**Background**

A builder of assembly cells presses small parts together for makers of electrical and automotive units. It needs a small six-axis articulated arm on its own mounting plate, with a force sensor and a fitting block, so that each insertion can be felt. It buys under a yearly frame contract and supplies the controller itself.

**Goals**

- Reach 605 mm, from shoulder axis to wrist centre. Payload 4 kg, at the fitting block's front face.
- Every axis at 250 °/s or more; the base turns ±150° or more.
- Repeat within ±0.03 mm.
- At the forearm: switched air for two double-acting grippers, one plain air line and ten signal lines. No cable or hose outside the arm between foot and wrist.
- All joints hold when power fails. Work resumes without homing, also after a month's stop.
- After a runaway at full speed and load into the end of travel on the first three axes, only cheap pieces need renewing.
- 1,500 arms a year, at a works cost of 7,000 euros or less without controller and force sensor.

**Constraints**

- 40 kg or less with plate and tool, so that two people can place it.
- Shoulder and upper arm no wider than 230 mm.
- Supply 200 V, 1.2 kW.
- The cell's carriage has four M8 holes on 176 × 250 mm.
- Tool interface to ISO 9409-1-31.5-4-M5. The buyer's force sensor is 80 mm across, 31 mm long and rated 200 N.
- Clean, dry halls, two shifts a day. No grease may reach the work.

The maker has turning, milling, sheet-metal and assembly shops, and buys from foundries of all kinds, forges, moulders, extruders, rubber and spring makers, platers and electronics assemblers.

**Design reasoning**

**The lever to the 4 kg**

The tool decides the torques, so I start there. The flange face lies 70 mm from the wrist centre. A bought wired flange ends at 112 mm; adapter, sensor, tool plate and block add 10, 31, 15 and 33. The payload therefore hangs 201 mm beyond the wrist centre, and 806 mm from the shoulder axis J2 with the arm stretched.

Holding at J2 takes 4 × 9.81 × 0.806 = 32 N m for the payload and 10 for the 1.4 kg tool. I estimate upper arm, elbow, forearm and wrist at 6, 4, 3 and 1 kg, which adds 44. That makes 86 N m. The same sum gives 37 N m at J3, and 10 at J5 and J4. The stretched arm's inertia is about 5 kg m².

I split the reach into 305 and 300 mm. Nearly equal links fold tightest: with J3 at 155° the wrist centre comes within about 140 mm of J2.

**Keeping the shoulder under 230 mm**

The simplest joint has its motor in line with the reducer. At J2 the reducer ends 72 mm from the middle plane, and a 400 W motor is 96 mm long. Its tail would stand at 168 mm, where 115 is allowed. So the motors of J1 to J5 lie beside the joints, inside the links, and drive by toothed belts; only the small J6 motor stays in line. The J2 motor lies crosswise in the shoulder's drum, that of J3 in a backward bow of the upper arm. The shoulder is then 200 mm over its covers.

J2, J3 and J5 are forks. One cheek holds the reducer, the other a hollow stub axle with a ball bearing. A one-sided joint would save the axle, but the harness would then have to pass the reducer. Here it goes through the free side, and these three reducers need no hollow shaft. The axle's bearing floats in the hub, so the fork cannot strain the reducer endwise.

I choose strain wave reducers with crossed roller bearings, for low play in little length. At J2 a 120:1 unit with the flexspline held gives 121:1. At 6,000 rpm that is 298 °/s, and I set 283. A 160:1 unit would stop at 224 and miss the speed. The joint is rated 87 N m, 160 peak, against 86 needed. The motor gives 1.27 × 121 = 154 N m before losses, and its brake holds 157. At peak each of the reducer's twelve outer M4 screws on 102 mm takes 160 / (12 × 0.051) = 261 N sideways.

J3 has 200 W and a rating of 40 N m against 37; J4 100 W and 16 against 10; J5 50 W and 11 against 10. J6 has 30 W and 3.5 N m, which holds 4 kg up to 89 mm off its axis. J1 lifts nothing: its peak of 130 N m speeds up 5 kg m² at 26 rad/s². All six motors add up to 1,180 W. Each has a spring-applied brake and a multi-turn encoder.

**Shells for 1,500 a year**

The cost aim decides the links. Milled from solid, the base alone starts as a block of 215 × 174 × 181 mm, 18 kg of aluminium. Pressure die casting is cheap per piece, but its dies do not take the sand cores that these closed rooms need. I use gravity die castings in A356 with sand cores, heat treated to T6, with 1.5 mm of stock on the milled faces. Walls are mostly 4 to 7 mm. Iron would be 2.7 times as heavy: every 4 kg of casting would gain nearly 7.

The open sides get injection-moulded PC-ABS covers, 2.5 mm thick. Their shoulder screws seat on metal and do not squeeze the plastic. In a dry hall they need no gaskets against water; the harness grease may yet call for them. Shafts are turned from 42CrMo4 and ground at the bearings; stub axles are C45. Motor plates are laser-cut steel with slots that tension the belts. Reducer pulleys are turned from toothed aluminium bar.

Each joint has a lip seal, each belt-driven reducer an O-ring at its seat, and the input bearings have rubbing seals. They are there to keep the grease in.

**Fourteen lines, two hollow joints**

J1 and J4 have no free side, so their reducers are hollow, with acetal sleeves of 26 and 16 mm bore. Fourteen lines pass J1 and fill a third of the sleeve; eight pass J4 and fill 47%, and 71% of the 13 mm grommet at its end. Running all the gripper air from the foot would add three tubes there. I put two valves in the forearm instead, with four switched outlets, and lead a fifth line straight through. A twelve-pole socket beside them takes the ten signals.

The harness is clamped on both sides of J1 to J5, and lines branch off only behind a clamp, so none of these joints works a plug. The sensor's line passes J6 in a steel tube inside the motor's hollow shaft; there its plug has to take the twist. A board in the base shares supply and bus among the encoders and feeds them from three lithium cells. It has a second battery socket, so the new cells go in before the old come out.

**What gives way in a runaway**

At 425 °/s the stretched arm carries ½ × 5 × 7.42² = 138 J about J1, and 61 J about J2 at 283 °/s. The drives' own spin comes on top: the J2 wave generator, 0.38 kg at 33 mm radius, counts as ½ × 0.38 × 0.033² × 121² = 3 kg m² and adds 37 J, that of J1 about as much. Urethane pads take the drives' peak torque. The J2 pad is pressed hardest, with 160 / 0.0515 = 3.1 kN on 93 mm², about 33 MPa, so its life is to be tested. Beyond that, a soft piece has to yield before a casting does. At J1 a hardened lug bends a mild steel blade on the base. At J2 a hardened dog crushes a block of pure aluminium, 7.5 × 15 mm in section, at each end of a groove. Backward, the arm meets the drum at 124°. With a swing of 120° the block would by then have taken an estimated 30 to 35 of the 61 J. So J2 swings ±115°, and the blocks fill 23° of the groove at each end. The dog then meets the pad at 115.5°, which is 7.6 mm before the drum. The block yields at 13 kN and needs 61 / 13 = 4.7 mm, the pad 2 mm at most. The arm's weight pushes on with about 1.5 kN there, which makes the 4.7 mm 5.5 and leaves 0.1 mm. The wave generator's 37 J need 3.2 mm more, so the arm strikes the drum even with the drive cut off. A drive that still pushes at its peak adds 3.1 kN: block and pad then need about 15 mm. The forward block is the same, so the two cannot be mixed up. J3 has no such piece: the elbow housing lies down on a pad, and then on metal.

**Putting it together**

The five belt-driven reducers are built on the bench, on an anvil under the flexspline's flange, so no press force crosses their rollers. The J1 reducer is screwed under the shoulder, both are lowered into the base and screwed from below. At a fork the next link slides between the cheeks, the reducer enters from the belt side, and its output is screwed through the opposite bore. The stub axle then closes that bore. The forearm is finished on the bench and goes into the elbow housing as a unit. The harness is then threaded from the base, since every plug passes the sleeves.

**Against the brief**

- Reach: met, 605 mm.
- Payload: to be tested. The sums hold, but J2, J3 and J5 are almost at their continuous rating when stretched, and the link masses are estimates.
- Speed: met, 283 °/s on the slowest axis. Base: met, ±170°.
- Repeatability: to be tested. The encoders do not see the belts. At J2, 0.02 mm of belt error moves the payload by 0.008 mm.
- Air, signals, inside routing: met, with four switched outlets, one plain line and ten signal lines, all fed inside the arm. Harness life over two shifts, with that of the sensor's plug at J6: to be tested. That of reducers and belts is to be worked out from the cell's cycle.
- Holding without power: met, each brake exceeds its joint's load: 157 N m against 86 at J2, 131 against 37 at J3, 30 and 38 against 10 at J4 and J5, 5 against 3.5 at J6. Restart without homing: to be tested. Over a month of 744 h, 7.2 Ah allows the six encoders 9.7 mA together; the second socket covers a battery change.
- Runaway: blade and block at J1 and forward J2 to be worked out again with the drives' spin, then tested, with the bearings and reducers that take the blow. Backward J2 missed, as the arm strikes the drum, with the drive pushing or cut off. Before release J2 must swing about 10° less, with blocks longer by as much. J3 missed, as castings meet: before release each of its pads must get a soft piece under it that yields before they touch, and at less force than the fork's 4 mm floor bears. Its force and stroke are to be worked out and tested, and it takes some swing from J3. The model still swings J2 ±115°, and has no soft pieces under the J3 pads yet.
- Mass: met, 34.4 kg estimated with plate and tool, against 40. Width: met, 200 mm. Supply: 200 V met; 1.2 kW to be tested, as 1,180 W of rated output leaves almost nothing for losses if all motors work fully at once. The controller must therefore hold the total draw to 1.2 kW; how far that slows the quickest combined moves is to be tested.
- Carriage, tool flange: met. The 12 mm plate carries the 176 × 250 mm pattern, the flange four M5 on 31.5 mm. Sensor: 80 × 31 mm has its place, but its hole circles of 66 and 56 mm are assumed, and the buyer must be asked for them.
- Grease: to be tested. Every joint has a seal, but the harness cores are greased too, and the covers over them have no gaskets. If any creeps out, they must get them before release.
- Cost: not costed. Quotes and shop times have yet to show 7,000 euros or less. Castings, moulded covers and laser-cut plates serve it.

Two service costs remain. The J1 motor and belt come out downward, so the arm must leave its plate first, and a new J4 belt needs eight lines unplugged and drawn back.

design.py (build123d, millimetres) builds the pieces and their assembly, and ends with product, the parts list, where each made piece names the folder of its shop programs. Its other words: bodies: what moves as one, the first standing still; joins: how the copies of a body hold; joints: a tree, each at 0 in the pose drawn; couples: gears, screws, belts and cables; cables: drawn only; order: each copy with the way it comes from, and how far; show: about six seconds of the product at work; stands: false if it is held, hung or bolted down; mounted: what a wall, door or bench holds; yearly: how many are made in a year; spec: the ratings, loads, sizes and flows of such a product; drives: what moves each axis; tools: tool points with their payload. Part 1 of 4:

FILE: design.py
"""Compact six-axis arm, 605 mm reach and 4 kg payload, on its mounting plate, with force sensor and fitting block.

Each link is drawn with the arm straight up: x forward, y to the belt side, z along the link, the origin on its joint.
"""
import math
from collections import defaultdict, namedtuple
from functools import cache

from build123d import *


def grid(dx, dy):
    return [(i * dx / 2, j * dy / 2) for i, j in ((1, 1), (-1, 1), (-1, -1), (1, -1))]


def polar(r, angle):
    return r * math.cos(math.radians(angle)), r * math.sin(math.radians(angle))


# ---------------------------------------------------------------- axes
PLATE_T = 12
J1_SEAM, J2_HEIGHT, UPPER_ARM, ELBOW_OFFSET, J4_SEAM, FOREARM, FLANGE_FACE = 181.5, 345, 305, 10, 164.5, 300, 70
POSE = dict(J1=9, J2=35.5, J3=122, J4=95, J5=88, J6=0)
RANGE = dict(J1=(-170, 170), J2=(-115, 115), J3=(-125, 155), J4=(-270, 270), J5=(-120, 120), J6=(-360, 360))

# ---------------------------------------------------------------- walls, gaps, fits
WALL, THIN_WALL, BASE_WALL, COVER_WALL = 5, 4, 7, 2.5
STOCK = 1.5  # machining stock on the castings
SEAM, RELIEF = 0.8, 0.7  # running gap between two links' milled faces; a fork's cast inner faces lie further back by the relief
PLAY, AXLE_PLAY = 0.03, 0.14  # off each pilot and spigot; off a stub axle's, which finds its line from the reducer before it is screwed down
SHAFT_TIGHT, HOLLOW_TIGHT, AXLE_TIGHT = 0.005, 0.01, 0.012  # k5 on the ground bearing seats: solid and hollow input shafts, stub axles
SEAT_TIGHT, SEAT_SLIDING = 0.004, 0.012  # in the reducers: K6 for the bearing that locates an input shaft, G6 for the one that floats
PULLEY_TIGHT, TRACK_TIGHT = 0.06, dict(J1=0.19, J4=0.15)  # pulleys on the hollow shafts; wear sleeves on their spigots
LEAD = 0.5  # lead-in chamfers
DRAFT = 2
STANDING, HANGING = (Align.CENTER, Align.CENTER, Align.MIN), (Align.CENTER, Align.CENTER, Align.MAX)
STANDARDS = {"Cap screw": "ISO4762", "Button screw": "ISO7380", "Earth screw": "ISO7380", "Set screw": "ISO4026"}
PITCH = {2: 0.4, 2.5: 0.45, 3: 0.5, 4: 0.7, 5: 0.8, 6: 1, 10: 1.5}
CLEAR = {2: 2.4, 2.5: 2.9, 3: 3.4, 4: 4.5, 5: 5.5, 6: 6.6, 10: 11}
CAP_HEAD = {2: (3.8, 1.5), 2.5: (4.5, 2), 3: (5.5, 2.5), 4: (7, 3), 5: (8.5, 4), 6: (10, 5), 10: (16, 8)}  # ISO 4762: head, key

# ---------------------------------------------------------------- skin
# A row is a section: place along the link, back, front, half width, fall of the crown, corner,
# bow of back and front, swell of the cable side, tilt.
Row = namedtuple("Row", "z x0 x1 half sag corner bow swell tilt", defaults=(0, 0))
FOOT, FOOT_HOLES, FOOT_SEAT, FOOT_DOWEL_Y, FOOT_WASHER = 156, 128, 12, 69, (10.5, 18, 1.6)
COLUMN = [(76, 0), (78.8, 27), (83.5, 100), (87, J1_SEAM - SEAM / 2)]  # radius, height
BOX_BACK, BOX_HALF, BOX_NECK, BOX_TOP = -128, 73, 52, 174  # connector box
DRUM_R = 87
DRUM_TOP = [(DRUM_R, 241), (81, 250.5), (55, 260), (0, 264)]
CHEEK_IN, CHEEK_OUT, CHEEK_R, CHEEK_BLEND = 52, 62, 59.5, 6
CHEEK_SILL, POST_IN, POST_FOOT = 238, 45, 202  # the cable side's cheek stands on a post at each end of the harness window
CHEEK = [Row(180, -64.5, 64.5, 88.5, 25, 5, 1.5), Row(210, -64.5, 64.5, 89, 24.5, 5, 1.5), Row(245, -64, 64, 92, 20, 6, 1.6),
         Row(280, -64, 64, 96.5, 19, 6, 1.8), Row(315, -63.5, 63.5, 99.4, 19, 7, 2), Row(J2_HEIGHT, -63.5, 63.5, 100, 19, 7, 2)]
BARREL_R, BARREL_HALF = 61, CHEEK_IN - SEAM
EAR_IN, EAR_FLOOR, EAR_SEAT = 47, 55, 64
ARM = [Row(10, -52, 52, 49, 1, 8, 2), Row(50, -47, 48, 50, 1.5, 12, 2.5), Row(78, -42, 43, 51, 3, 15, 3), Row(96, -40, 40, 55, 4, 15, 3),
       Row(112, -39, 37, 63, 5, 15, 3),
       Row(123, -45, 35, 70, 6, 14, 3), Row(134, -58, 33, 77, 7, 12, 3), Row(148, -70, 31, 82, 8, 11, 3), Row(175, -75, 28, 85, 9, 10, 3),
       Row(210, -74, 29, 86, 10, 10, 3, 0, 2), Row(250, -66, 39, 86, 10, 10, 2.6, 0, 8), Row(UPPER_ARM, -53, 53, 85, 10, 10, 2.4, 0, 14)]
# The fork's floor: its peak, the fall of its front (1) and back (-1) flank, and the valley down the front that takes the rolled forearm.
CROTCH_PEAK, CROTCH_FALL, CROTCH_BLEND, VALLEY = (-14.5, 218.5), {1: 63, -1: 37}, 8, [(15, 132, 25), (34.5, 80, 200), (53, 34)]
ELBOW_HALF, CAP_SEAT, CAP_DEPTH = EAR_IN - SEAM, -42, 15
ELBOW = [Row(CAP_SEAT - STOCK, -45, 43, 42.5, 1.5, 16, 2.5), Row(-22, -53, 50, 44.6, 1.5, 15, 2.5), Row(5, -57.5, 52, 45.4, 1.5, 14, 2.5),
         Row(50, -59, 48, 45.4, 1.5, 14, 2.5), Row(105, -58.5, 43.5, 45.6, 1.5, 13, 2.5), Row(J4_SEAM + 1, -57, 38, 46, 1.5, 12, 2.5)]
OVAL_Z, OVAL, OVAL_FLOOR, OVAL_HOLES = 38, (40, 19, 5.5), -56, [(10, 0), (-10, 0)]
FORK_BACK = J4_SEAM + SEAM / 2 - FOREARM
FORK_IN, FORK_FLOOR, FORK_SEAT, FORK_ROOT = 22, 29, 36.5, -70
FORK = [Row(FORK_BACK - 4, -43, 43, 48.5, 3, 8, 2.2), Row(-118, -44, 44, 50, 3, 8, 2.2, 2), Row(-95, -44.5, 44.5, 50.5, 3, 8, 2.2, 5),
        Row(-60, -45, 45, 50.5, 3, 8, 2.2, 5.5), Row(-38, -44.7, 44.7, 50.3, 3, 8, 2.2, 3.5), Row(-18, -44.2, 44.2, 50, 3, 8, 2.2), Row(0, -44, 44, 50, 3, 8, 2.2)]
WRIST_R, WRIST_HALF, NOSE_D, NOSE_BACK, NOSE_FACE = 43, FORK_IN - SEAM, 65, 45, 54

# ---------------------------------------------------------------- cover screws: x and z in the link
SHOULDER_HEM = {-1: 210, 1: 188}  # lower edge on the cable side (-1)
COVER_GAP, COVER_RIM = 0.7, CHEEK_IN + 0.8  # off the shoulder's cast faces
TAB_IN, TAB_SEAT, TAB_EDGE, TAB_TOP = 41, 45, 62, 248.5
TAB_SCREWS = [(way * x, z) for way in (1, -1) for x, z in ((68, 218), (67, 242))]
SHOULDER_SCREWS = {-1: [(way * x, z) for way in (1, -1) for x, z in ((50, 218), (51, 268), (53.5, 341), (16, 396))],
                   1: [(way * x, z) for way in (1, -1) for x, z in ((49, 199), (51, 268), (53, 310))]}
ARM_SCREWS = {-1: [(16, 180), (26, 243), (-63, 200), (-53, 262), (40, 318), (-30, 335)],
              1: [(17, 178), (27, 243), (-63, 205), (-54, 258), (37, 272), (-48, 289)]}
FORK_SCREWS = {side: [(0, tip), (37.5, -36), (-37.5, -36), (34, -128), (-34, -128)] for side, tip in ((-1, 38), (1, 36.5))}  # the belt side's first goes into the reducer
CAP_SCREWS = [(x, way * 29) for way in (1, -1) for x in (-33, 31)]  # x and y
PILLAR_D, PILLAR_FLOOR, PILLAR_RIB, WELL_D = 9.4, 3.6, 1.5, 6.6
NOTCH = (12, 6.8, 9.6)  # a well that is open to one side: length, width, and width over its wall
COVER_SCREW = (6, 4, 4.5)  # head, shoulder, length of the M3 thread: the shoulder seats on metal and spares the plastic

# ---------------------------------------------------------------- drives
Screws = namedtuple("Screws", "pcd count thread first")  # a ring of screws
Bearing = namedtuple("Bearing", "bore outside width")
BEARINGS = {"688": Bearing(8, 16, 5), "6801": Bearing(12, 21, 5), "6805": Bearing(25, 37, 7), "6807": Bearing(35, 47, 7),
            "6709": Bearing(45, 55, 6), "6811": Bearing(55, 72, 9), "6813": Bearing(65, 85, 10)}
# The input shafts' bearings have C3 clearance. The one in the circular spline slides, and a wave spring behind its outer ring preloads the pair.
WAVE_SPRINGS = {"688": (1.2, 0.25, 3, 20), "6801": (1.2, 0.4, 3, 30), "6805": (1.6, 0.4, 5, 55), "6807": (1.6, 0.4, 6, 55)}  # band, thickness, waves, newtons as fitted
SPRING_GAP, SPRING_BITE = 1, 0.2  # its room, and how far each side of the free spring stands beyond that
# Strain wave units: z = 0 is the face of the inner ring; the outer ring stands from seat to seat + flange, its hub ends at length.
# Their grams: circular spline, rollers, flexspline, wave generator.
# Reducers and motors have catalogue frame sizes; their lengths, shafts and some hole rings are estimates of made-to-order versions
Gear = namedtuple("Gear", "size ratio outer inner seat flange length pilot outer_screws inner_screws bearing hollow grams")
GEARS = dict(
    J1=Gear(25, 80, 110, 85, 21, 9, 33, 70, Screws(102, 12, 4, 15), Screws(77, 16, 4, 11.25), "6807", 29, (570, 20, 410, 310)),
    J2=Gear(25, 120, 110, 85, 20, 9, 30, 92, Screws(102, 12, 4, 0), Screws(77, 16, 4, 11.25), "6801", 0, (540, 20, 370, 380)),
    J3=Gear(20, 100, 90, 70, 14, 8.5, 23.5, 77, Screws(84, 12, 3, 0), Screws(62, 16, 3, 0), "6801", 0, (340, 15, 260, 195)),
    J4=Gear(17, 50, 79, 60, 17, 9, 29, 46, Screws(73, 8, 3, 22.5), Screws(54, 8, 3, 22.5), "6805", 19, (250, 15, 205, 100)),
    J5=Gear(17, 100, 79, 60, 10.5, 7.5, 18.5, 66, Screws(73, 8, 3, 22.5), Screws(48, 6, 3, 0), "688", 0, (185, 10, 180, 45)))
Input = namedtuple("Input", "stub boss key")  # an input shaft's seat for the pulley, the pulley's boss against the bearing, the width of the keys
INPUTS = dict(J1=Input(34, 38, 3), J2=Input(11, 14.4, 4), J3=Input(11, 14.4, 4), J4=Input(22, 27, 3), J5=Input(7, 10.4, 2))
Motor = namedtuple("Motor", "frame length flange pilot pcd thread shaft shaft_length key torque brake grams")
MOTORS = {400: Motor(60, 96, 6, 50, 70, 4, 14, 15.5, 5, 1.27, 1.3, 1500), 200: Motor(60, 88, 6, 50, 70, 4, 14, 14, 5, 0.64, 1.3, 1150),
          100: Motor(40, 92, 5, 30, 46, 3, 8, 11.5, 3, 0.32, 0.38, 620), 50: Motor(40, 70, 5, 30, 46, 3, 8, 14, 3, 0.16, 0.38, 470),
          30: Motor(26, 62, 3, 20, 31, 2, 8, 9, 0, 0.095, 0.1, 190)}
MOTOR_SHOULDER = 3  # of a motor's shaft, over its flange
# Height, width, length and nose. Power: six poles in two rows at 3 mm pitch. Encoder: six at 2 mm. None mates with another's socket.
PLUGS = {"Power plug": (8, 10, 7, 5), "Encoder plug": (6, 8, 6, 4), "User plug": (6, 11, 6, 4), "Valve plug": (4, 7, 4, 3)}
MOTOR_PLUGS, SENSOR_PLUG = ("Power plug", "Encoder plug"), (3.9, 10, 5)  # the sensor's is round and passes the guide tube: diameter, length, nose
Belt = namedtuple("Belt", "pitch width thickness cord groove groove_depth end_screw")
BELTS = {"5M": Belt(5, 9, 1.7, 0.57, 3.2, 2.2, 4), "3M": Belt(3, 6, 1.2, 0.38, 1.9, 1.25, 3)}
# On a solid shaft a pulley has a key, and an end screw clamps it against a shoulder: the shaft ends short of the washer.
KEYS, END_WASHERS, END_GAP = {2: 6, 3: 8, 4: 8, 5: 10}, {4: (4.3, 17, 1.5), 3: (3.2, 10, 1)}, 0.3  # square keys, width and length; washers by thread
# A stage: motor, belt, teeth on motor and reducer, boss of the reducer pulley, motor plate, the places of its slots and the thread of their screws.
Stage = namedtuple("Stage", "watts belt teeth boss plate slots screw")
STAGES = dict(
    J1=Stage(400, "5M", (28, 28), 16, 4, [(x, y) for x in (1, 17) for y in (38, -38)], 4),
    J2=Stage(400, "5M", (20, 20), 1, 4, grid(26, 76), 4),
    J3=Stage(200, "5M", (20, 20), 1, 4, [(-10, 37), (8, -36), (39, 23), (39, -23)], 4),
    J4=Stage(100, "3M", (20, 32), 11, 3, [(1, 25.5), (1, -25.5)], 6),  # M6 is the smallest thread whose drill and tap reach its ledges
    J5=Stage(50, "3M", (20, 20), 1, 3, [(-26, -12), (26, -12), (26, 10)], 3))
SLOT_TRAVEL = 3
MOTOR_WINDOW = (MOTORS[400].frame + SLOT_TRAVEL, 62, 10)  # in shoulder and upper arm: flange and screw heads pass it over the slots' travel
# The J1 and J4 motor plates lie on two cast ledges, which lead the motors' heat into the housings, and are tapped through from the reducer's side.
# Their height, middle and length along the belt, inner and outer edge, and the radius and travel of the cutter that faces them.
Ledges = namedtuple("Ledges", "high x long inner outer cutter sweep")
LEDGES, LEDGE_THREAD = dict(J1=Ledges(18, 3, 42, 31, 48, 25, 40), J4=Ledges(14, 1, 14, 20, 43, 15, 4)), 12
J1_FACE, DECK, J1_MOTOR_X = 134, 10, -52.5
BACK_FACE = 1  # milled off the underside of deck and bulkhead, for the screw heads
J2_MOTOR, J3_MOTOR, J5_MOTOR, J3_MOTOR_SEAT = (0, 225), (-27, 165), (13, -98), 60
BULKHEAD, J4_MOTOR_X, FORK_SPIGOT, FORK_SPIGOT_Z = 6, 28, 79, -141.5
J4_HOLLOW = (42.5, 41, 7)  # in the elbow housing's wall: plate and motor flange go back into it to tension the belt
BELT_PORT, BELT_PORT_AT = (12, 16, 1), (2, 44, 117)  # to see the J4 belt and pluck it for its tension: hole, and its plug's head
J4_FACE = FOREARM + FORK_SPIGOT_Z - GEARS["J4"].seat - GEARS["J4"].flange
J1_TOP = J1_FACE + GEARS["J1"].seat + GEARS["J1"].flange
DRUM_SPIGOT, DRUM_SPIGOT_Z, DRUM_NECK = 149, 174, 111
TRACKS = dict(J1=(DRUM_SPIGOT, DRUM_SPIGOT + 1, 7.8), J4=(FORK_SPIGOT, FORK_SPIGOT + 1, 6.3))  # hardened wear sleeves, on which the lip seals run
TRACK_LEAD, LIP_INSET, LIP_BAND = (0.3, 0.8), 0.8, 0.6  # a sleeve's 20 degree lead-in; a lip's place from the seal's open end, and its width
OUTPUT_WALL, HUB_RING, FORK_FACES = dict(J2=9, J3=6, J5=5), dict(J2=18, J3=12, J5=7), dict(J2=118, J3=99, J5=85)
SEALS = dict(J1=(TRACKS["J1"][1], 162, 5), J2=(85, 92, 4), J3=(70, 77, 4), J4=(TRACKS["J4"][1], 85, 4), J5=(60, 66, 3), J6=(40, 46, 4))  # thin sections, moulded to order
Axle = namedtuple("Axle", "flange thick pilot cheek bearing bore screws turn")
AXLES = dict(J2=Axle(116, 5, 86, CHEEK_OUT - CHEEK_IN, "6813", 56, Screws(100, 6, 4, 30), 120),
             J3=Axle(94, 5, 73, EAR_FLOOR - EAR_IN, "6811", 47, Screws(83, 6, 3, 30), 75),
             J5=Axle(68, 4, 56, FORK_FLOOR - FORK_IN, "6709", 39, Screws(62, 4, 3, 45), 0))
# Hard stops: urethane pads are met just past the range, and bear the drives' peak torque. After a crash at speed the stops are renewed.
PAD_MET, OVERRUN = dict(J1=1, J2=0.5), 8
STOP_PADS = dict(J1=(14, 8, 2), J2=(14, 7, 2), J3=(16, 60, 4))  # urethane rubber, 90 Shore A
# J1: the tooth of a hardened lug in the shoulder meets a mild steel blade on the deck. The blade tapers so that it bends all along:
# it yields at 9 kN, and takes the stretched arm's 138 J in 11 mm at 15 kN or less, where the lug's pocket bears 25.
LUG_R, LUG_FOOT, LUG_SUNK, LUG_TOOTH, LUG_SCREWS = 64, (38, 14, 10), 9, 9, [(12, 0), (-12, 0)]
BLADE_T, BLADE_FOOT, BLADE_ROOT, BLADE_TIP, BLADE_HIGH, BLADE_SCREWS = 15, (48, 11), 14, (6, 9), 37, [(18, 0), (-18, 0)]
STOP_RIB, STOP_RIB_TOP, BLADE_SEAT = (-73, -56), 143, 135
# J2: a dog stands through a slot of the cheek into a groove of the hub. Its tip meets a padded block of soft aluminium at each end:
# that yields at 13 kN, and takes the stretched arm's 61 J in 4.7 mm or less at 17 kN or less, where the groove's end bears 30.
# Backward, the arm meets the drum 7.6 mm after the dog meets the pad.
DOG_R, DOG_W, DOG_BODY, DOG_TIP = 51.5, 9, (16.5, 10), (16, 25)  # body and tip: half angle, length
DOG_SCREWS = [polar(DOG_R, angle) for angle in (11, -11)]
CRUSH_W, CRUSH_ANGLE, CRUSH_HIGH = 7.5, 23, 15
CRUSH_FACE = RANGE["J2"][1] + PAD_MET["J2"] + DOG_TIP[0] + math.degrees(STOP_PADS["J2"][2] / DOG_R)
# J3: the elbow housing lies down on a pad on each flank of the fork's floor, so far from the peak.
J3_PADS_AT = {1: 45, -1: 56}
# Zero of each axis: a gauge pin goes through cheek and hub (J2, J3, J5), a gauge key into a notch across the seam (J1, J4),
# and a gauge from a hole in the wrist cap to the flange's dowel (J6).
ZERO_PIN, ZERO_NOTCH, J4_ZERO = 3, (5, 2), (36, 29)
O_RINGS, O_CORD = dict(J1=64, J2=64, J3=50, J4=43, J5=30), 1.5
GEAR_SCREWS = dict(J1=(16, 16), J2=(16, 16), J3=(16, 12), J4=(16, 10), J5=(14, 10))  # lengths: outer ring, inner ring
PLUG_SIDE = dict(J1=180, J2=-90, J3=0, J4=-90, J5=90, J6=0)
BRACKET_POST, BRACKET_T, BRACKET_HOLES, GROMMET = 50, 3, [(30, 38), (30, -38)], (18, 26)
WRIST_POST, WRIST_CLAMPS = 18, [(way * 18.5, -4.5, -90 - way * 35) for way in (-1, 1)]  # one on each side of the J6 motor: x, z and turn
POSTS = [(3, 8, 4), (4, BRACKET_POST, 8), (3, WRIST_POST, 4)]  # thread, length, stud
J1_CLAMP = (43, -54, 180)  # on a boss of the shoulder's floor, beside the J2 motor's tail: radius, bearing and height. It opens and shuts by hand
CLIPS = dict(J1=(18, 15), J2=(16, 14), J3=(15, 13), J5=(7.5, 8.5), Wrist=(4.5, 11.5))  # bore, and from the loop to the screw
J5_BUSH = (37, 42, 1)  # it lines the J5 stub axle for the harness: bore, collar and its thickness
J4_GROMMET = 13
# An acetal ring on two horns of the J4 motor plate leads the twisting lines into the sleeve, clear of the plate's edge and the motor's flange.
GUIDE_RING, GUIDE_X, GUIDE_SCREWS, GUIDE_CLEAR = (18, 38, 9), 30.5, [(0, 14.5), (0, -14.5)], 2
DOWELS = {"Reference pin": (6, 16), "Tool dowel": (5, 12), "Clocking dowel": (3, 8)}
J6_RATIO, J6_HOLLOW = 50, 5.6
GUIDE_TUBE = (4.2, 5, 82)  # it keeps the flange's cable off the J6 motor's shaft: bonded in the flange, guided in the encoder's cap
J6_BODY, J6_FLANGE, J6_BACK, J6_RIM, J6_OUTPUT = 36, 61, 38, 2.5, 57
SEALS["Guide tube"] = (GUIDE_TUBE[1], 9, 2)  # in a collar of the J6 wave generator: it keeps the grease out of the hollow shaft, the brake and the encoder
J6_SHAFT_END, J6_COLLAR, RIM_TIGHT = J6_BACK + MOTORS[30].shaft_length, (12, 2.3), 0.08
J6_SCREWS, FLANGE_SCREWS, CAP_END = Screws(55, 6, 3, 0), Screws(13, 4, 3, 0), 65
FLANGE_DOWEL = polar(7.5, 45)
TOOL_PILOT, TOOL_RECESS, TOOL_SCREWS = 40, 20, Screws(31.5, 4, 5, 45)  # ISO 9409-1-31.5-4-M5

# ---------------------------------------------------------------- plates, electrics and air
GASKET_SHEET, GASKET, AIR_GASKET_SHEET, AIR_GASKET = 1, 0.8, 2, 1.5  # as cut, and as squeezed
PLUG_GRIP, SENSOR_GRIP, SENSOR_SOCKET = 0.04, 0.012, 3.2
BOTTOM, BOTTOM_X, BOTTOM_DEPTH, BOTTOM_T, BOTTOM_MOUTH = (166, 113, 16), -22, 5.5, 2, (140, 91, 16)
BOTTOM_SCREWS = [*grid(153, 50), (5, 51), (5, -51)]
PANEL, PANEL_Z, PANEL_T, PANEL_MOUTH = (156, 138, 12), 90, 4, (132, 112, 8)  # its x is up, its y to the belt side
PANEL_SCREWS = [(x, y) for x in (-60, 0, 60) for y in (-62, 62)]
SOCKET_AT, SOCKET_CUT, SOCKET_SCREWS = (-10, -33), (82, 34), grid(103, 32)  # size 16B housing
SOCKET_HIGH, SOCKET_TAIL, MAIN_CABLE = 28, 12, 20
INSERT, INSERT_SEAT, INSERT_EAR, INSERT_SCREWS = (63, 31), 6.5, 2, grid(72, 22)  # its contact insert, which goes back through the housing end first
GLAND_AT = Location((5, -51, 55), (90, 0, 0))
AIR_INLETS, EARTH_AT, FITTING_THREADS = [(57, -43), (57, -23)], (-30, -8), (3.5, 10)
COUPLING, COUPLING_THREAD = 13, 6.5  # it is screwed against the wall, as the lock nut of a bulkhead fitting
BOARD, BOARD_AT, BOARD_T, BOARD_HOLES, BOARD_LIFT = (68, 54), (-28, 27), 1.6, grid(60, 46), 8
BOARD_PORTS = {"J1": (-19, -15), "J2": (0, -15), "J3": (19, -15), "J4": (-19, 15), "J5": (0, 15), "J6": (19, 15), "bus": (29, 6), "battery": (29, -7), "new battery": (29, -15)}
BATTERY, BATTERY_AT, BATTERY_HOLES = (48, 58, 17), (36, 16.5), grid(28, 66)[::2]  # three AA cells (IEC R6, 14.5 x 50.5) with springs and contacts
FORK_ROOM, SERVICE_FACE = (-38, 38.5, -129.5, FORK_ROOT - 4.5), -42.5
SERVICE_WALL = FORK_ROOM[0] - SERVICE_FACE
# The manifold lies against the forearm's wall, behind the reach of the wired flange's hoods. The valves stand side by side on its front,
# and reach through a window into the belt cover.
MANIFOLD, MANIFOLD_PLACE, OUTLETS, MANIFOLD_SCREWS, FIFTH_OUTLET = (19, 44, 27), (-118.5, 6), grid(10, 14), grid(10, 38)[::2], (-118.5, -27.5)
VALVE, VALVE_PITCH, VALVE_DECK = (10, 75, 25), 10.5, (20.5, 44)
VALVE_PORTS, WORK_PORTS, EXHAUSTS, VALVE_HOLES = grid(VALVE_PITCH, 0)[:2], grid(VALVE_PITCH, 2 * OUTLETS[0][1]), grid(VALVE_PITCH, 28), grid(VALVE_PITCH, 37)
SILENCERS = [(0, y) for _, y in EXHAUSTS[1:3]]
# The user socket is an angled one at the edge of the cable side: its plug points away from the forearm's middle, outside the hoods' sweep.
USER_SOCKET_AT, USER_FLANGE, USER_BARREL, USER_AXIS, USER_SCREWS = (-103, -30), (20, 12, 3), 10, 6.5, [(7.7, 0), (-7.7, 0)]
COUPLER, COUPLER_PLACE = (7, 12, 10), (-20, -83)  # on the wall inside: it joins the leads of socket and valves to the harness

# ---------------------------------------------------------------- tool and mounting plate
WIRED_END, ADAPTER, SENSOR, TOOL_PLATE, BLOCK = 112, (90, 10), (80, 31), (78, 15), (21, 58, 33)
ADAPTER_SCREWS, SENSOR_SCREWS, TOOL_PLATE_SCREWS = Screws(54, 4, 4, 0), Screws(66, 4, 4, 45), Screws(56, 4, 4, 30)
SENSOR_BODY, TOOL_REGISTER, BLOCK_HOLES = 22, 25, [(0, 20), (0, -20)]
REAR_DOWEL, SENSOR_DOWEL, BLOCK_DOWELS = polar(26, 165), polar(30, 20), grid(12, 50)[::2]
PLATE, PLATE_AT, PLATE_HOLES, DOWEL_SUNK = (196, 275), (-4, -42), grid(176, 250), 8


# ================================================================ modelling helpers
def at(x=0, y=0, z=0, way="+Z", turn=0):
    """A frame whose z points the given way."""
    spin = {"+Z": (0, 0, 0), "-Z": (180, 0, 0), "+Y": (-90, 0, 0), "-Y": (90, 0, 0), "+X": (0, 90, 0), "-X": (0, -90, 0)}[way]
    return Location((x, y, z), spin) * Rot(0, 0, turn)


def beside(side, y, x=0, z=0, turn=0):
    """A frame that looks outward on the belt side (1) or on the cable side (-1)."""
    return at(x, side * y, z, "+Y" if side > 0 else "-Y", turn)


def on_side(side, points):
    return [(x, -side * z) for x, z in points]


def up(z):
    return Pos(0, 0, z)


def ring(pcd, count, first=0):
    return [polar(pcd / 2, first + 360 * k / count) for k in range(count)]


def rod(frame, d, z0, z1):
    return frame * up(z0) * Solid.make_cylinder(d / 2, z1 - z0)


def across(d, y0, y1, x=0, z=0):
    return rod(at(x, 0, z, "+Y"), d, min(y0, y1), max(y0, y1))


def slab(x=(-200, 200), y=(-200, 200), z=(-200, 500)):
    low = Vector(min(x), min(y), min(z))
    return Solid.make_box(*(Vector(max(x), max(y), max(z)) - low), Plane(low))


def pad(frame, w, h, r, z0, z1):
    with BuildPart() as part:
        with BuildSketch(Plane.XY.offset(z0)):
            RectangleRounded(w, h, r) if 2 * r < h else SlotOverall(w, h)
        extrude(amount=z1 - z0)
    return frame * part.part.solid()


def outline(corners):
    """A sketch through corners: u, v, and a radius where the corner is round."""
    with BuildSketch() as sketch:
        with BuildLine():
            Polyline(*[c[:2] for c in corners], close=True)
        make_face()
        for u, v, r in (c for c in corners if len(c) == 3):
            fillet(sketch.vertices().sort_by_distance((u, v, 0))[0], r)
    return sketch.sketch.face()


def prism(plane, corners, amount):
    return Solid.extrude(plane * outline(corners), plane.z_dir * amount)


def turned(profile):
    """A closed profile of (radius, z) revolved about z."""
    return Solid.revolve(Plane.XZ * outline(profile), 360, Axis.Z)


def stepped(start, *steps, inside=False, lead=LEAD):
    """The line of a turned face from z = start through steps of (diameter, z of its end), each outer edge chamfered."""
    way, line = -1 if inside else 1, []
    for k, (d, end) in enumerate(steps):
        drop = [way * (d - steps[n][0]) / 2 if 0 <= n < len(steps) else 2 * lead for n in (k - 1, k + 1)]
        a, b = (min(lead, h / 2) for h in drop)
        line += [(d / 2 - way * a, start), (d / 2, start + a)] if a > 0 else [(d / 2, start)]
        line += [(d / 2, end - b), (d / 2 - way * b, end)] if b > 0 else [(d / 2, end)]
        start = end
    return line


def lathe_body(outside, inside=None):
    return turned(outside + (inside[::-1] if inside else [(0, outside[-1][1]), (0, outside[0][1])]))


def section(row):
    """A cushion outline: bowed back and front, crowned sides, round corners."""
    depth, crease = (row.x1 - row.x0) / 2, row.half - row.sag
    edge = depth - row.bow
    s, t = row.corner / crease, row.corner / edge
    peak = lambda top, low, share: (2 * top - low * (1 - share)) / (1 + share)
    peaks = [Vector(peak(depth, edge, s), 0), Vector(0, peak(row.half, crease, t)), Vector(-peak(depth, edge, s), 0), Vector(0, -peak(row.half + row.swell, crease, t))]
    corners = [Vector(*p) for p in grid(2 * edge, 2 * crease)]
    toward = lambda c, k: corners[c % 4] + (peaks[k % 4] - corners[c % 4]) * (s, t)[k % 2]
    edges = []
    for k in range(4):
        edges += [Edge.make_bezier(toward(k - 1, k), peaks[k], toward(k, k)), Edge.make_bezier(toward(k, k), corners[k], toward(k, k + 1))]
    return Wire(edges)


def row_frame(row):
    return Pos((row.x0 + row.x1) / 2, 0, row.z) * Rot(0, row.tilt, 0)


def even(rows, step):
    """Rows at even steps, on curves through the given ones that never overshoot them."""
    rates = [[(v - u) / (b.z - a.z) for u, v in zip(a, b)] for a, b in zip(rows, rows[1:])]
    slopes = [rates[0], *([2 * p * q / (p + q) if p * q > 0 else 0 for p, q in zip(a, b)] for a, b in zip(rates, rates[1:])), rates[-1]]
    count, out = round((rows[-1].z - rows[0].z) / step), []
    for i in range(count + 1):
        z = rows[0].z + (rows[-1].z - rows[0].z) * i / count
        k = sum(r.z < z for r in rows[1:-1])
        h = rows[k + 1].z - rows[k].z
        t = (z - rows[k].z) / h
        out.append(Row(*((1 + 2 * t) * (1 - t) ** 2 * a + t * (1 - t) ** 2 * h * p + t * t * (3 - 2 * t) * b + t * t * (t - 1) * h * q
                         for a, b, p, q in zip(rows[k], rows[k + 1], slopes[k], slopes[k + 1]))))
    return out


def inset(rows, wall):
    """The rows of the room behind a wall."""
    out = []
    for k, r in enumerate(rows):
        a, b = rows[max(k - 1, 0)], rows[min(k + 1, len(rows) - 1)]
        back, front, side = (wall * math.hypot(1, (b[i] - a[i]) / (b.z - a.z) * (k < len(rows) - 1)) for i in (1, 2, 3))
        out.append(r._replace(x0=r.x0 + back, x1=r.x1 - front, half=r.half - side, corner=max(r.corner - 0.7 * wall, 2), sag=r.sag * (1 - 3 * wall / (r.x1 - r.x0))))
    return out


def lofted(rows):
    return Solid.make_loft([row_frame(r) * section(r) for r in rows])


def limb(rows, wall=0.0, step=15):
    """A link lofted through its rows, and rounded about the joint at the last of them."""
    rows = inset(even(rows, step), wall)
    half = Face(section(rows[-1])).split(Plane.YZ, Keep.BOTTOM)
    return lofted(rows).fuse(row_frame(rows[-1]) * Solid.revolve(half, 180, Axis.Y))


# ================================================================ machined features
# Each stands in a frame on its finished face, z out of the metal; above is what it clears over that face.
class Bore(namedtuple("Bore", "name frame d depth cored fit above island", defaults=(0, 0, False, STOCK + 0.5, 0))):
    def solids(self):
        mouth = [(self.d / 2, -LEAD), (self.d / 2 + LEAD, 0), (self.d / 2, 0)] if self.fit else []
        if self.island:
            r = self.island / 2
            foot = [(r, self.above), *([(r, 0), (r - LEAD, 0), (r, -LEAD)] if self.fit else []), (r, -self.depth)]
            return [self.frame * turned(foot + [(self.d / 2, -self.depth), (self.d / 2, self.above)])]
        return [self.frame * turned([(0, -self.depth), (self.d / 2, -self.depth), *mouth, (self.d / 2, self.above), (0, self.above)])]


class BackFace(namedtuple("BackFace", "name frame d wall hole")):
    """A seat behind a wall, milled through the hole in it."""

    def solids(self):
        return [rod(self.frame, self.d, -self.wall - STOCK - 0.5, -self.wall)]


class Pocket(namedtuple("Pocket", "name frame w h r depth above", defaults=(0, STOCK + 0.5))):
    def solids(self):
        return [pad(self.frame, self.w, self.h, self.r, -self.depth, self.above)]


class DeepSeat(Pocket):
    """A seat far inside, faced from the side by a cutter on a long arbor."""


class Facing(namedtuple("Facing", "name frame w h above round_end", defaults=(STOCK + 0.5, False))):
    def solids(self):
        return [self.frame * slab((-self.w / 2, self.w / 2), (-self.h / 2, self.h / 2), (0, self.above))]


class Oval(namedtuple("Oval", "name frame w h r above")):
    """Four arcs: radius r at the ends, flank along the sides."""

    @property
    def flank(self):
        return ((self.w / 2 - self.r) ** 2 + self.h ** 2 / 4 - self.r ** 2) / (self.h - 2 * self.r)

    def corner(self, less=0.0):
        end = Vector(self.w / 2 - self.r, 0)
        return tuple(end + (end - Vector(0, self.h / 2 - self.flank)).normalized() * (self.r - less))[:2]

    def solids(self):
        corners = grid(*(2 * v for v in self.corner()))
        with BuildPart() as part:
            with BuildSketch():
                with BuildLine():
                    for k in range(4):
                        RadiusArc(corners[k - 1], corners[k], -(self.r, self.flank)[k % 2])
                make_face()
            extrude(amount=self.above, dir=(0, 0, 1))
        return [self.frame * part.part.solid()]


def arc_slot(r, half_angle, w):
    with BuildSketch() as sketch:
        SlotArc(Edge.make_three_point_arc(*(polar(r, way * half_angle) for way in (-1, 0, 1))), w)
    return sketch.sketch.face()


class Groove(namedtuple("Groove", "name frame r half_angle w depth")):
    def solids(self):
        return [self.frame * up(1) * Solid.extrude(arc_slot(self.r, self.half_angle, self.w), (0, 0, -self.depth - 1))]


class Holes(namedtuple("Holes", "name frame points d depth kind through well", defaults=("drill", True, None))):
    """kind: drill, tap or ream. A blind one is drilled past its depth and ends in the drill's point; well is a counterbore."""

    @property
    def drill(self):
        return {"drill": self.d, "tap": self.d - PITCH.get(self.d, 0), "ream": round(self.d - 0.2, 1)}[self.kind]

    @property
    def drilled(self):
        return self.depth + (0 if self.through else {"drill": 0, "tap": 3 * PITCH.get(self.d, 0), "ream": 1}[self.kind])

    def solids(self):
        r, core = self.d / 2, self.drill / 2
        top = [(r, -self.well[1]), (self.well[0] / 2, -self.well[1]), (self.well[0] / 2, 0.5)] if self.well else [(r, 0.5)]
        if self.through:
            low = [(0, -self.depth - 0.3), (r, -self.depth - 0.3)]
        else:
            low = [(0, -self.drilled - 0.6 * core), (core, -self.drilled), *([(core, -self.depth), (r, -self.depth)] if core < r else [])]
        hole = turned([*low, *top, (0, 0.5)])
        return [self.frame * Pos(*p) * hole for p in self.points]


def spots(screws):
    return ring(screws.pcd, screws.count, screws.first)


def tapped(name, frame, points, thread, depth, through=False):
    return Holes(name, frame, points, thread, depth, "tap", through)


def cleared(name, frame, screws, depth, well=None):
    return Holes(name, frame, spots(screws), CLEAR[screws.thread], depth, well=well)


def dowel_holes(name, frame, points, depth, through=True):
    return Holes(name, frame, points, DOWELS["Clocking dowel"][0], depth, "ream", through)


def zero_hole(joint, frame, depth, through=True):
    return Holes(f"{joint} zero", frame, [(AXLES[joint].screws.pcd / 2, 0)], ZERO_PIN, depth, "ream", through)


def zero_notch(joint, frame):
    """It runs outward along x from the frame."""
    wide, deep = ZERO_NOTCH
    return Pocket(f"{joint} zero", frame * Pos(8, 0), 16, wide, wide / 2, deep, 0.3)


def machined(blank, cuts):
    with BuildPart() as part:
        add(blank)
        for cut in (c for c in cuts if not isinstance(c, Holes)):
            add(cut.solids(), mode=Mode.SUBTRACT)
        if holes := [s for c in cuts if isinstance(c, Holes) for s in c.solids()]:
            add(holes, mode=Mode.SUBTRACT)
    return part.part


def blended(shape, other, r, mode=Mode.ADD, above=-200):
    """Two shapes joined, or one cut from the other, with a fillet where they meet."""
    with BuildPart(mode=Mode.PRIVATE) as part:
        add(shape)
        add(other, mode=mode)
        fillet([edge for edge in part.edges(Select.NEW) if edge.center().Z > above], r)
    return part.part


def casting(outer, rooms):
    with BuildPart() as part:
        add(outer)
        for room in rooms:
            add(room, mode=Mode.SUBTRACT)
    return part.part


# ================================================================ skins
@cache
def column(wall=0):
    with BuildPart() as part:
        with BuildSketch(Plane.XZ):
            with BuildLine():
                side = Spline(*[(r - wall, z) for r, z in COLUMN[:-1]], (DRUM_R - wall, COLUMN[-1][1] + STOCK))
                Polyline(side @ 1, (0, (side @ 1).Y), (0, 0), side @ 0)
            make_face()
        revolve(axis=Axis.Z)
    return Rot(0, 0, 160) * part.part.solid()


def foot():
    half = FOOT / 2
    with BuildPart() as part:
        with BuildSketch(Plane.XZ):
            with BuildLine():
                cove = Spline((115, 13.5), (95, 15), (83, 19), (76, 27))
                Polyline(cove @ 1, (0, 27), (0, -STOCK), (115, -STOCK), cove @ 0)
            make_face()
        revolve(axis=Axis.Z)
        add(prism(Plane.XY.offset(-5), [(half + 2, 0, 400), (half - 1, half, 7), (1 - half, half, 7), (-half - 2, 0), (1 - half, -half, 7), (half - 1, -half, 7)], 40), mode=Mode.INTERSECT)
    return part.part.solid()


def connector_box(wall=0):
    """It narrows to a neck, so that a key reaches the rear bolts."""
    back, half, neck, top, low = BOX_BACK + (wall + 3 if wall else -STOCK), BOX_HALF - wall, BOX_NECK - wall, BOX_TOP - wall, FOOT_SEAT + 1 if wall else -STOCK
    side = [(back, half), (-86 - wall, half, 14 - wall), (-77 - wall, neck, 10 + wall), (-30, neck)]
    with BuildPart() as part:
        add(prism(Plane.XY.offset(low), side + [(c[0], -c[1], *c[2:]) for c in side[::-1]], 200))
        roof = [(half + 1, -10), (half + 1, top - 3, 16 - wall)]
        add(prism(Plane.YZ, [*roof, (0, top, 300), *[(-c[0], *c[1:]) for c in roof[::-1]]], -200), mode=Mode.INTERSECT)
    return part.part.solid()


@cache
def drum(wall=0, low=J1_SEAM + SEAM / 2 - STOCK):
    lean = (0, 58, 78, 90)
    top = [Vector(r, z) - Vector(*polar(wall, a)) for (r, z), a in zip(DRUM_TOP, lean)]
    with BuildPart() as part:
        with BuildSketch(Plane.XZ):
            with BuildLine():
                Spline(*top, tangents=[polar(1, a + 90) for a in lean])
                Polyline(top[-1], (0, low), (DRUM_R - wall, low), top[0])
            make_face()
        revolve(axis=Axis.Z)
    return Rot(0, 0, 170) * part.part.solid()


def barrel(r, crown, half):
    with BuildPart() as part:
        with BuildSketch():
            with BuildLine():
                rim = ThreePointArc((r - crown, -half), (r, 0), (r - crown, half))
                Polyline(rim @ 1, (0, half), (0, -half), rim @ 0)
            make_face()
        revolve(axis=Axis.Y)
    return part.part.solid()


@cache
def cheeks(wall=0):
    return limb(CHEEK, wall, 20)


@cache
def arm_skin(wall=0):
    return limb(ARM, wall, 14)


@cache
def elbow_skin(wall=0):
    return lofted(inset(even(ELBOW, 19), wall))


@cache
def cap_skin(wall=0):
    """It carries on the elbow housing's curve, and closes it with a flat back."""
    first, rows = inset([ELBOW[0], ELBOW[1]], wall)[0], []
    for share, draw in ((1, 1), (0.9, 0.62), (0.65, 0.3), (0.3, 0.09), (-0.1, -0.05)):
        rows.append(first._replace(z=CAP_SEAT - (CAP_DEPTH - wall) * share, x0=first.x0 + (22 - wall) * draw, x1=first.x1 - (22 - wall) * draw,
                                   half=first.half - (11 - wall) * draw, corner=first.corner - 4 * draw))
    return lofted(rows)


@cache
def fork_skin(wall=0):
    return limb(FORK, wall, 12)


# ================================================================ where the drives sit in their links
def heading(motor, z):
    """The turn of a belt-side frame whose x runs from the motor to the joint at height z."""
    return -math.degrees(math.atan2(z - motor[1], -motor[0]))


FORKS = dict(J2=(CHEEK_OUT, J2_HEIGHT, J2_MOTOR, CHEEK_OUT), J3=(EAR_FLOOR, UPPER_ARM, J3_MOTOR, J3_MOTOR_SEAT), J5=(FORK_FLOOR, 0, J5_MOTOR, FORK_FLOOR))
GEAR_AT = {j: beside(1, y - GEARS[j].seat, 0, z, heading(motor, z)) for j, (y, z, motor, _) in FORKS.items()}
GEAR_AT.update(J1=at(z=J1_FACE), J4=at(-ELBOW_OFFSET, 0, J4_FACE, turn=180))
MOTOR_AT = {j: beside(1, seat, *motor, heading(motor, z)) for j, (_, z, motor, seat) in FORKS.items()}
MOTOR_AT.update(J1=at(J1_MOTOR_X, 0, J1_FACE - DECK - LEDGES["J1"].high - STAGES["J1"].plate),
                J4=at(J4_MOTOR_X - ELBOW_OFFSET, 0, J4_FACE - BULKHEAD - LEDGES["J4"].high - STAGES["J4"].plate, turn=180))
AXLE_AT = {j: beside(-1, y, 0, z, AXLES[j].turn) for j, (y, z, *_) in FORKS.items()}
OUTPUT_Y = {j: y - GEARS[j].seat for j, (y, *_) in FORKS.items()}
BOTTOM_AT, PANEL_AT = at(BOTTOM_X, 0, BOTTOM_DEPTH, "-Z"), at(BOX_BACK, 0, PANEL_Z, "-X")
SERVICE_AT, MANIFOLD_AT = at(SERVICE_FACE, way="-X"), at(FORK_ROOM[0] + AIR_GASKET, way="-X") * Pos(MANIFOLD_PLACE)
VALVE_FACE = at(MANIFOLD[0] / 2, 0, VALVE_DECK[0] / 2 - MANIFOLD[2], "+X")  # of the manifold; its x points away from the outlets
VALVE_PLUG_AT = at(0, -VALVE[1] / 2, VALVE[2] - 7, "-Y", 90)
COUPLER_AT = at(FORK_ROOM[0] + COUPLER[0] / 2, *COUPLER_PLACE, "-Y")
OVAL_AT = at(OVAL_FLOOR, 0, OVAL_Z, "-X", 90)
CLAMP_AT = dict(J2=beside(-1, CHEEK_OUT, 14, 266), J3=beside(-1, EAR_FLOOR, -7, 232), J5=beside(-1, FORK_FLOOR, 0, -56))
CLAMP_AT["J1"] = at(*polar(*J1_CLAMP[:2]), J1_CLAMP[2], turn=J1_CLAMP[1] + 90) * Pos(CLIPS["J1"][1], 0)
J1_CLAMP_HOLE = Holes("J1 harness clamp", CLAMP_AT["J1"] * at(z=J1_TOP - J1_CLAMP[2], way="-Z"), [(0, 0)], 3.3, J1_CLAMP[2] - J1_TOP)
J1_CLAMP_WELL = Bore("well of its screw, under the reducer's flange", J1_CLAMP_HOLE.frame, 6.4, 4.5)
HUB_CLAMP_AT = {j: beside(-1, OUTPUT_WALL[j] - OUTPUT_Y[j], *place) for j, place in dict(J2=(10, 21), J3=(-8, -19, 180)).items()}
WRIST_CLAMP_AT = [beside(-1, OUTPUT_WALL["J5"] - OUTPUT_Y["J5"] + WRIST_POST, *place) for place in WRIST_CLAMPS]
LUG_AT, BLADE_AT = at(LUG_R, 0, DRUM_SPIGOT_Z, "-Z", -90), at(-LUG_R, 0, BLADE_SEAT, turn=90)  # y points away from J1
DOG_AT = AXLE_AT["J2"] * Rot(0, 0, 180)


def fork_cuts(joint):
    """The two cheeks of a fork: the reducer's seat on the belt side, the stub axle's opposite."""
    gear, axle = GEARS[joint], AXLES[joint]
    seat = GEAR_AT[joint] * up(gear.seat)
    return [Bore(f"{joint} reducer pilot", seat, gear.pilot, axle.cheek + 0.5, gear.pilot - 2 * STOCK, True),
            tapped(f"{joint} reducer screws", seat, spots(gear.outer_screws), gear.outer_screws.thread, axle.cheek, True),
            Bore(f"{joint} stub axle pilot", AXLE_AT[joint], axle.pilot, axle.cheek + 0.5, axle.pilot - 2 * STOCK, True),
            tapped(f"{joint} stub axle screws", AXLE_AT[joint], spots(axle.screws), axle.screws.thread, axle.cheek, True),
            tapped("harness clamp", CLAMP_AT[joint], [(0, 0)], 3, axle.cheek, True),
            BackFace("inner face, belt side", seat, FORK_FACES[joint] + 3, axle.cheek, gear.pilot),
            BackFace("inner face, cable side", AXLE_AT[joint], FORK_FACES[joint] + 3, axle.cheek, axle.pilot)]


def fork_bosses(joint):
    """Stock on a fork's inner faces, where the hub runs."""
    y, z = FORKS[joint][:2]
    inner = y - AXLES[joint].cheek
    return [across(FORK_FACES[joint], side * (inner - STOCK), side * (inner + 2), 0, z) for side in (1, -1)]


def fork_holes(joint):
    y, z = FORKS[joint][:2]
    inner = y - AXLES[joint].cheek - 2
    return [across(GEARS[joint].pilot - 2 * STOCK, inner, y + 4, 0, z), across(AXLES[joint].pilot - 2 * STOCK, -inner, -y - 4, 0, z)]


def hub_cuts(joint, half, face_d):
    """The hub that turns in a fork: the reducer's output on the belt side, the bearing opposite."""
    gear, axle, wall = GEARS[joint], AXLES[joint], OUTPUT_WALL[joint]
    bearing, output = BEARINGS[axle.bearing], OUTPUT_Y[joint]
    cuts = [Bore("belt side face", beside(1, half), face_d, cored=gear.inner - 2 * STOCK),
            Bore(f"{joint} output pilot", beside(1, half), gear.inner, half - output, 24, True),
            cleared(f"{joint} output screws", beside(1, output), gear.inner_screws, wall + STOCK),
            Bore("cable side face", beside(-1, half), face_d, cored=bearing.outside - 2 * STOCK),
            Bore(f"{joint} bearing bore", beside(-1, half), bearing.outside, HUB_RING[joint] + 1.5, bearing.outside - 2 * STOCK, True),
            Bore("seat of the output screws", beside(-1, wall - output), bearing.outside - 0.5, cored=24),
            zero_hole(joint, beside(-1, half, turn=axle.turn), 4, False)]
    return cuts + [tapped("hub clamp", HUB_CLAMP_AT[joint], [(0, 0)], 3, wall + STOCK, True)] if joint in HUB_CLAMP_AT else cuts


STOP_GROOVE = Groove("J2 stop groove", beside(-1, BARREL_HALF, turn=AXLES["J2"].turn + 180), DOG_R, CRUSH_FACE + CRUSH_ANGLE, DOG_W + 1, CRUSH_HIGH)


def ledge_at(joint):
    return MOTOR_AT[joint] * at(z=STAGES[joint].plate, way="-Z")


def ledges(joint):
    high, x, long, inner, outer, *_ = LEDGES[joint]
    return [pad(ledge_at(joint) * Pos(x, way * (inner + outer) / 2), long, outer - inner, 5, -high - 2, STOCK) for way in (1, -1)]


def ledge_plate_half(joint):
    stage = STAGES[joint]
    return stage.slots[0][1] + stage.screw / 2 + 3


def ledge_seat(joint):
    ledge = LEDGES[joint]
    return DeepSeat(f"{joint} motor ledges", ledge_at(joint) * Pos(ledge.x, 0), 2 * ledge.cutter + ledge.sweep, 2 * ledge_plate_half(joint) + 2, ledge.cutter)

def ledge_holes(joint):
    """A wider hole from the top of deck or bulkhead lets the tap's shank down to the thread."""
    stage, top = STAGES[joint], GEAR_AT[joint].position.Z + 2 + STOCK - MOTOR_AT[joint].position.Z
    start = stage.plate + LEDGE_THREAD
    return [Holes("way for the tap", MOTOR_AT[joint] * up(top), stage.slots, {4: 5, 6: CLEAR[6]}[stage.screw], top - start, through=False),
            tapped(f"{joint} motor plate", MOTOR_AT[joint] * up(start), stage.slots, stage.screw, LEDGE_THREAD, True)]


def hub_holes(joint, half):
    bearing = BEARINGS[AXLES[joint].bearing]
    return [across(24, 0, half), across(GEARS[joint].inner - 2 * STOCK, OUTPUT_Y[joint] + STOCK, half + 12), across(bearing.outside - 2 * STOCK, 0, -half - 12)]


# ================================================================ castings
# The castings are solution treated and aged to T6 before they are milled.
# The column overhangs the foot bolts, so their seats are cored and take hard washers in place of spot faces
FOOT_BOLTS, FOOT_DOWELS = grid(FOOT_HOLES, FOOT_HOLES), [(30, FOOT_DOWEL_Y), (30, -FOOT_DOWEL_Y)]


@cache
def base_form():
    with BuildPart() as outer:
        add([blended(column(), connector_box(), 5, above=5), foot()])
    with BuildPart() as room:
        deck = rod(at(), 2 * DRUM_R, J1_FACE - DECK, J1_FACE + 2 + STOCK)
        add(blended(column(BASE_WALL) & slab(z=(FOOT_SEAT + 1, J1_SEAM - 12)), deck, 3, Mode.SUBTRACT))
        add([connector_box(WALL + 1), rod(at(), SEALS["J1"][1] - 2 * STOCK, J1_SEAM - 12, J1_SEAM + 20)])
        add([deck, slab(STOP_RIB, z=(J1_FACE, STOP_RIB_TOP)), *ledges("J1")], mode=Mode.SUBTRACT)
        add([rod(at(), 56, 100, 150), pad(BOTTOM_AT, *BOTTOM_MOUTH, -12, 25), pad(PANEL_AT, *PANEL_MOUTH, -12, 20)])
    return outer.part, [room.part, *[rod(at(*p), 20, FOOT_SEAT, FOOT_SEAT + 20) for p in FOOT_BOLTS]]


BASE_CUTS = [
    Facing("mounting face", at(-25, way="-Z"), 216, 162),
    Pocket("bottom plate recess", at(BOTTOM_X, way="-Z"), BOTTOM[0] + 1, BOTTOM[1] + 1, BOTTOM[2], BOTTOM_DEPTH, 0.5),
    tapped("bottom plate screws", BOTTOM_AT, BOTTOM_SCREWS, 4, FOOT_SEAT + 1 - BOTTOM_DEPTH, True),
    Holes("foot bolts", at(way="-Z"), FOOT_BOLTS, CLEAR[10], FOOT_SEAT),
    Holes("reference holes", at(way="-Z"), FOOT_DOWELS, 6, 9, "ream", False),
    Bore("J1 seam", at(z=COLUMN[-1][1]), 180, cored=156),
    Bore("J1 seal seat", at(z=COLUMN[-1][1]), SEALS["J1"][1], SEALS["J1"][2] + 0.5, 156, True),
    Bore("deck", at(z=J1_FACE + 2), 92, cored=56),
    Bore("J1 reducer pilot", at(z=J1_FACE + 2), GEARS["J1"].inner, 2, 56, True, 0.5),
    cleared("J1 reducer screws", GEAR_AT["J1"], GEARS["J1"].inner_screws, DECK),
    BackFace("seat of the J1 reducer screws", GEAR_AT["J1"], 87, DECK - BACK_FACE, 56),
    ledge_seat("J1"), zero_notch("J1", at(DRUM_R - 4.5, 0, COLUMN[-1][1])),
    Facing("connector plate face", PANEL_AT, 190, 154),
    tapped("connector plate screws", PANEL_AT, PANEL_SCREWS, 4, WALL + 4, True)]
DECK_CUTS = [*ledge_holes("J1"), tapped("harness bracket posts", up(J1_FACE + 2 + STOCK), BRACKET_HOLES, 4, DECK + 2 + STOCK, True),
             Pocket("stop blade pocket", BLADE_AT, BLADE_FOOT[0] + 0.4, BLADE_T + 11, 5.5, 0, STOP_RIB_TOP - BLADE_SEAT + 0.5),
             tapped("stop blade screws", BLADE_AT, BLADE_SCREWS, 6, BLADE_SEAT - J1_FACE + DECK, True)]


def make_base():
    return machined(casting(*base_form()), BASE_CUTS + DECK_CUTS)


def shoulder_zone(side, gap=0.0):
    """All that a shoulder cover takes: the cheek, and on the cable side a tab round the drum at front and back."""
    hem, rim, top = SHOULDER_HEM[side] - gap, COVER_RIM - gap, TAB_TOP + gap
    plan = [(130, 130), (130, TAB_IN - gap), (TAB_EDGE + 0.6 - gap, TAB_IN - gap), (TAB_EDGE - gap, rim)]
    with BuildPart() as part:
        add(prism(Plane.XY.offset(150), plan + [(-x, y) for x, y in plan[::-1]], 300) if side < 0 else slab((-130, 130), (rim, 130), (150, 450)))
        add(prism(Plane.YZ.offset(-140), [(30, hem + 1.5), (140, hem - 4.5), (140, 460), (rim, 460), (rim, top), (30, top - 1.3)], 280), mode=Mode.INTERSECT)
    return Rot(0, 0, 90 - 90 * side) * part.part.solid()


def cheek_plate(side):
    with BuildPart() as part:
        with BuildSketch(Plane.XZ.offset(CHEEK_IN + RELIEF)):
            with BuildLine():
                top = CenterArc((0, J2_HEIGHT), CHEEK_R, 0, 180)
                Polyline(top @ 1, (-CHEEK_R, 246), (-48, 226), (48, 226), (CHEEK_R, 246), top @ 0)
            make_face()
        extrude(amount=CHEEK_OUT + STOCK - CHEEK_IN - RELIEF, taper=DRAFT)
    return Rot(0, 0, 90 + 90 * side) * part.part.solid()


def cheek_root(side):
    """The dome runs on into the cheek, and blends with its inner face."""
    inner = side * (CHEEK_IN + RELIEF)
    return blended(drum(), slab(y=(inner, side * 100)), CHEEK_BLEND, above=J1_SEAM) & slab((-CHEEK_R, CHEEK_R), (side * TAB_IN, inner), (CHEEK_SILL, 300))


@cache
def shoulder_form():
    face, neck, spigot, low = CHEEK_OUT + STOCK, DRUM_NECK / 2 + STOCK, DRUM_SPIGOT / 2 + STOCK, J1_SEAM + SEAM / 2 - STOCK
    with BuildPart() as outer:
        index_boss = at(DRUM_R - 8, turn=180) * turned([(0, low), (11, low), (11, 193, 60), (6.5, 216), (0, 216)])
        add(blended(drum(), index_boss, 4, above=J1_SEAM))
        add([shoulder_zone(side, COVER_GAP) for side in (1, -1)], mode=Mode.SUBTRACT)
        add(drum(COVER_WALL + COVER_GAP, J1_SEAM + 2) & slab(y=(-face, face)))
        add([cheek_plate(1), cheek_plate(-1), *fork_bosses("J2")])
        add([cheek_root(1), cheek_root(-1)])
        add(turned([(0, J1_TOP - STOCK), (neck, J1_TOP - STOCK), (neck, DRUM_SPIGOT_Z - STOCK), (spigot, DRUM_SPIGOT_Z - STOCK), (spigot, 185), (0, 185)]))
    with BuildPart() as room:
        bore = GEARS["J1"].pilot / 2 - STOCK
        add(Rot(0, 0, 10) * turned([(0, 140), (bore, 140), (bore, 177, 4), (50, 177), (56, 181), (71, 181), (79.5, 192, 8), (79.5, 246, 8), (54, 255.6, 60), (0, 259.5)]))
        add([slab(y=(CHEEK_IN, face)), slab(y=(-CHEEK_IN, -face), z=(CHEEK_SILL, 300))], mode=Mode.SUBTRACT)
        add([slab((way * 58, way * 90), (-32, -60), (208, 260)) for way in (1, -1)], mode=Mode.SUBTRACT)
        add([slab((way * POST_IN, way * 90), (-CHEEK_IN, -90), (POST_FOOT, CHEEK_SILL)) for way in (1, -1)], mode=Mode.SUBTRACT)  # they take two cover screws
        add(pad(at(LUG_R + 10), 40, LUG_FOOT[0] + 8, 10, 170, DRUM_SPIGOT_Z + LUG_SUNK + 9), mode=Mode.SUBTRACT)  # boss of the stop lug
        add(pad(CLAMP_AT["J1"] * Pos(-8, -4), 28, 18, 4, -4, 0), mode=Mode.SUBTRACT)  # boss of the harness clamp
        add(pad(MOTOR_AT["J2"], *MOTOR_WINDOW, -12, 4))
    return outer.part, [room.part, *fork_holes("J2")]


SHOULDER_CUTS = [
    Bore("J1 output face", at(z=J1_TOP, way="-Z"), DRUM_NECK + 6, cored=GEARS["J1"].pilot - 2 * STOCK),
    Bore("J1 output pilot", at(z=J1_TOP, way="-Z"), GEARS["J1"].pilot, 5, GEARS["J1"].pilot - 2 * STOCK, True),
    Bore("neck and spigot face", at(z=J1_TOP, way="-Z"), DRUM_SPIGOT + 12, DRUM_SPIGOT_Z - J1_TOP, island=DRUM_NECK),
    Bore("seal spigot and seam", at(z=DRUM_SPIGOT_Z, way="-Z"), 196, J1_SEAM + SEAM / 2 - DRUM_SPIGOT_Z, fit=True, island=DRUM_SPIGOT),
    tapped("J1 output screws", at(z=J1_TOP, way="-Z"), spots(GEARS["J1"].outer_screws), 4, 8),
    J1_CLAMP_HOLE, J1_CLAMP_WELL,
    Pocket("stop lug pocket", LUG_AT, LUG_FOOT[0] + 0.1, LUG_FOOT[1] + 0.1, LUG_FOOT[1] / 2 + 0.05, LUG_SUNK, 0.5),
    tapped("stop lug screws", LUG_AT * up(-LUG_SUNK), LUG_SCREWS, 5, 9, True),
    zero_notch("J1", at(DRUM_R - 4.5, 0, J1_SEAM + SEAM / 2, "-Z")),
    *[Facing("cheek face", beside(side, CHEEK_OUT, 0, hem + 112), 130, 222) for side, hem in SHOULDER_HEM.items()],
    *[Pocket("tab recess", beside(-1, TAB_SEAT, x + math.copysign(6, x), z), 24, 12, 6, 0, 14) for x, z in TAB_SCREWS],
    tapped("tab screws", beside(-1, TAB_SEAT), TAB_SCREWS, 3, 5.5),
    tapped("cover screws", beside(1, CHEEK_OUT), on_side(1, SHOULDER_SCREWS[1]), 3, 6),
    tapped("cover screws", beside(-1, CHEEK_OUT), SHOULDER_SCREWS[-1][::4] + SHOULDER_SCREWS[-1][1::4], 3, 6),
    tapped("J2 motor plate", MOTOR_AT["J2"], STAGES["J2"].slots, 4, CHEEK_OUT - CHEEK_IN, True),
    Groove("slot of the stop dog", DOG_AT, DOG_R, DOG_BODY[0], DOG_W + 0.2, AXLES["J2"].cheek + 0.5),
    *fork_cuts("J2")]
SHOULDER_ZERO = [zero_hole("J2", AXLE_AT["J2"], AXLES["J2"].cheek)]


def make_shoulder():
    return machined(casting(*shoulder_form()), SHOULDER_CUTS + SHOULDER_ZERO)


def flank(way, along):
    """A frame on the front (1) or back (-1) flank of the fork's floor, so far from its peak."""
    return Pos(CROTCH_PEAK[0], 0, CROTCH_PEAK[1]) * Rot(0, way * CROTCH_FALL[way], 0) * Pos(way * along, 0)


def crotch(wall, half):
    """The gap of the upper arm's fork. Its floor falls away to both sides, where the elbow housing lies at the ends of its overrun."""
    front, back = flank(1, 62).position, flank(-1, 105).position
    side = outline([(back.X, back.Z), (*CROTCH_PEAK, 14), (front.X, front.Z, 20), *VALLEY, (80, VALLEY[-1][1]), (80, 380), (back.X, 380)])
    with BuildPart() as part:
        with BuildSketch(Plane.XZ):
            add(side)
            if wall:
                offset(amount=wall, kind=Kind.INTERSECTION)
        extrude(amount=half, both=True)
        if not wall:
            fillet(part.edges().filter_by(Plane.XZ), CROTCH_BLEND)
    return part.part.solid()


def scoop(wall=0):
    """The hollow in the upper arm's back, which takes the rim of the shoulder drum."""
    r = DRUM_R + wall
    rim = turned([(20, J1_SEAM), (r, J1_SEAM), (r, 250.5 + 0.8 * wall, 14 + wall), (20, 271 + wall)])
    return Rot(0, OVERRUN + 1 - RANGE["J2"][0], 0) * up(-J2_HEIGHT) * (rim & slab(x=(-100, -45))).solid()
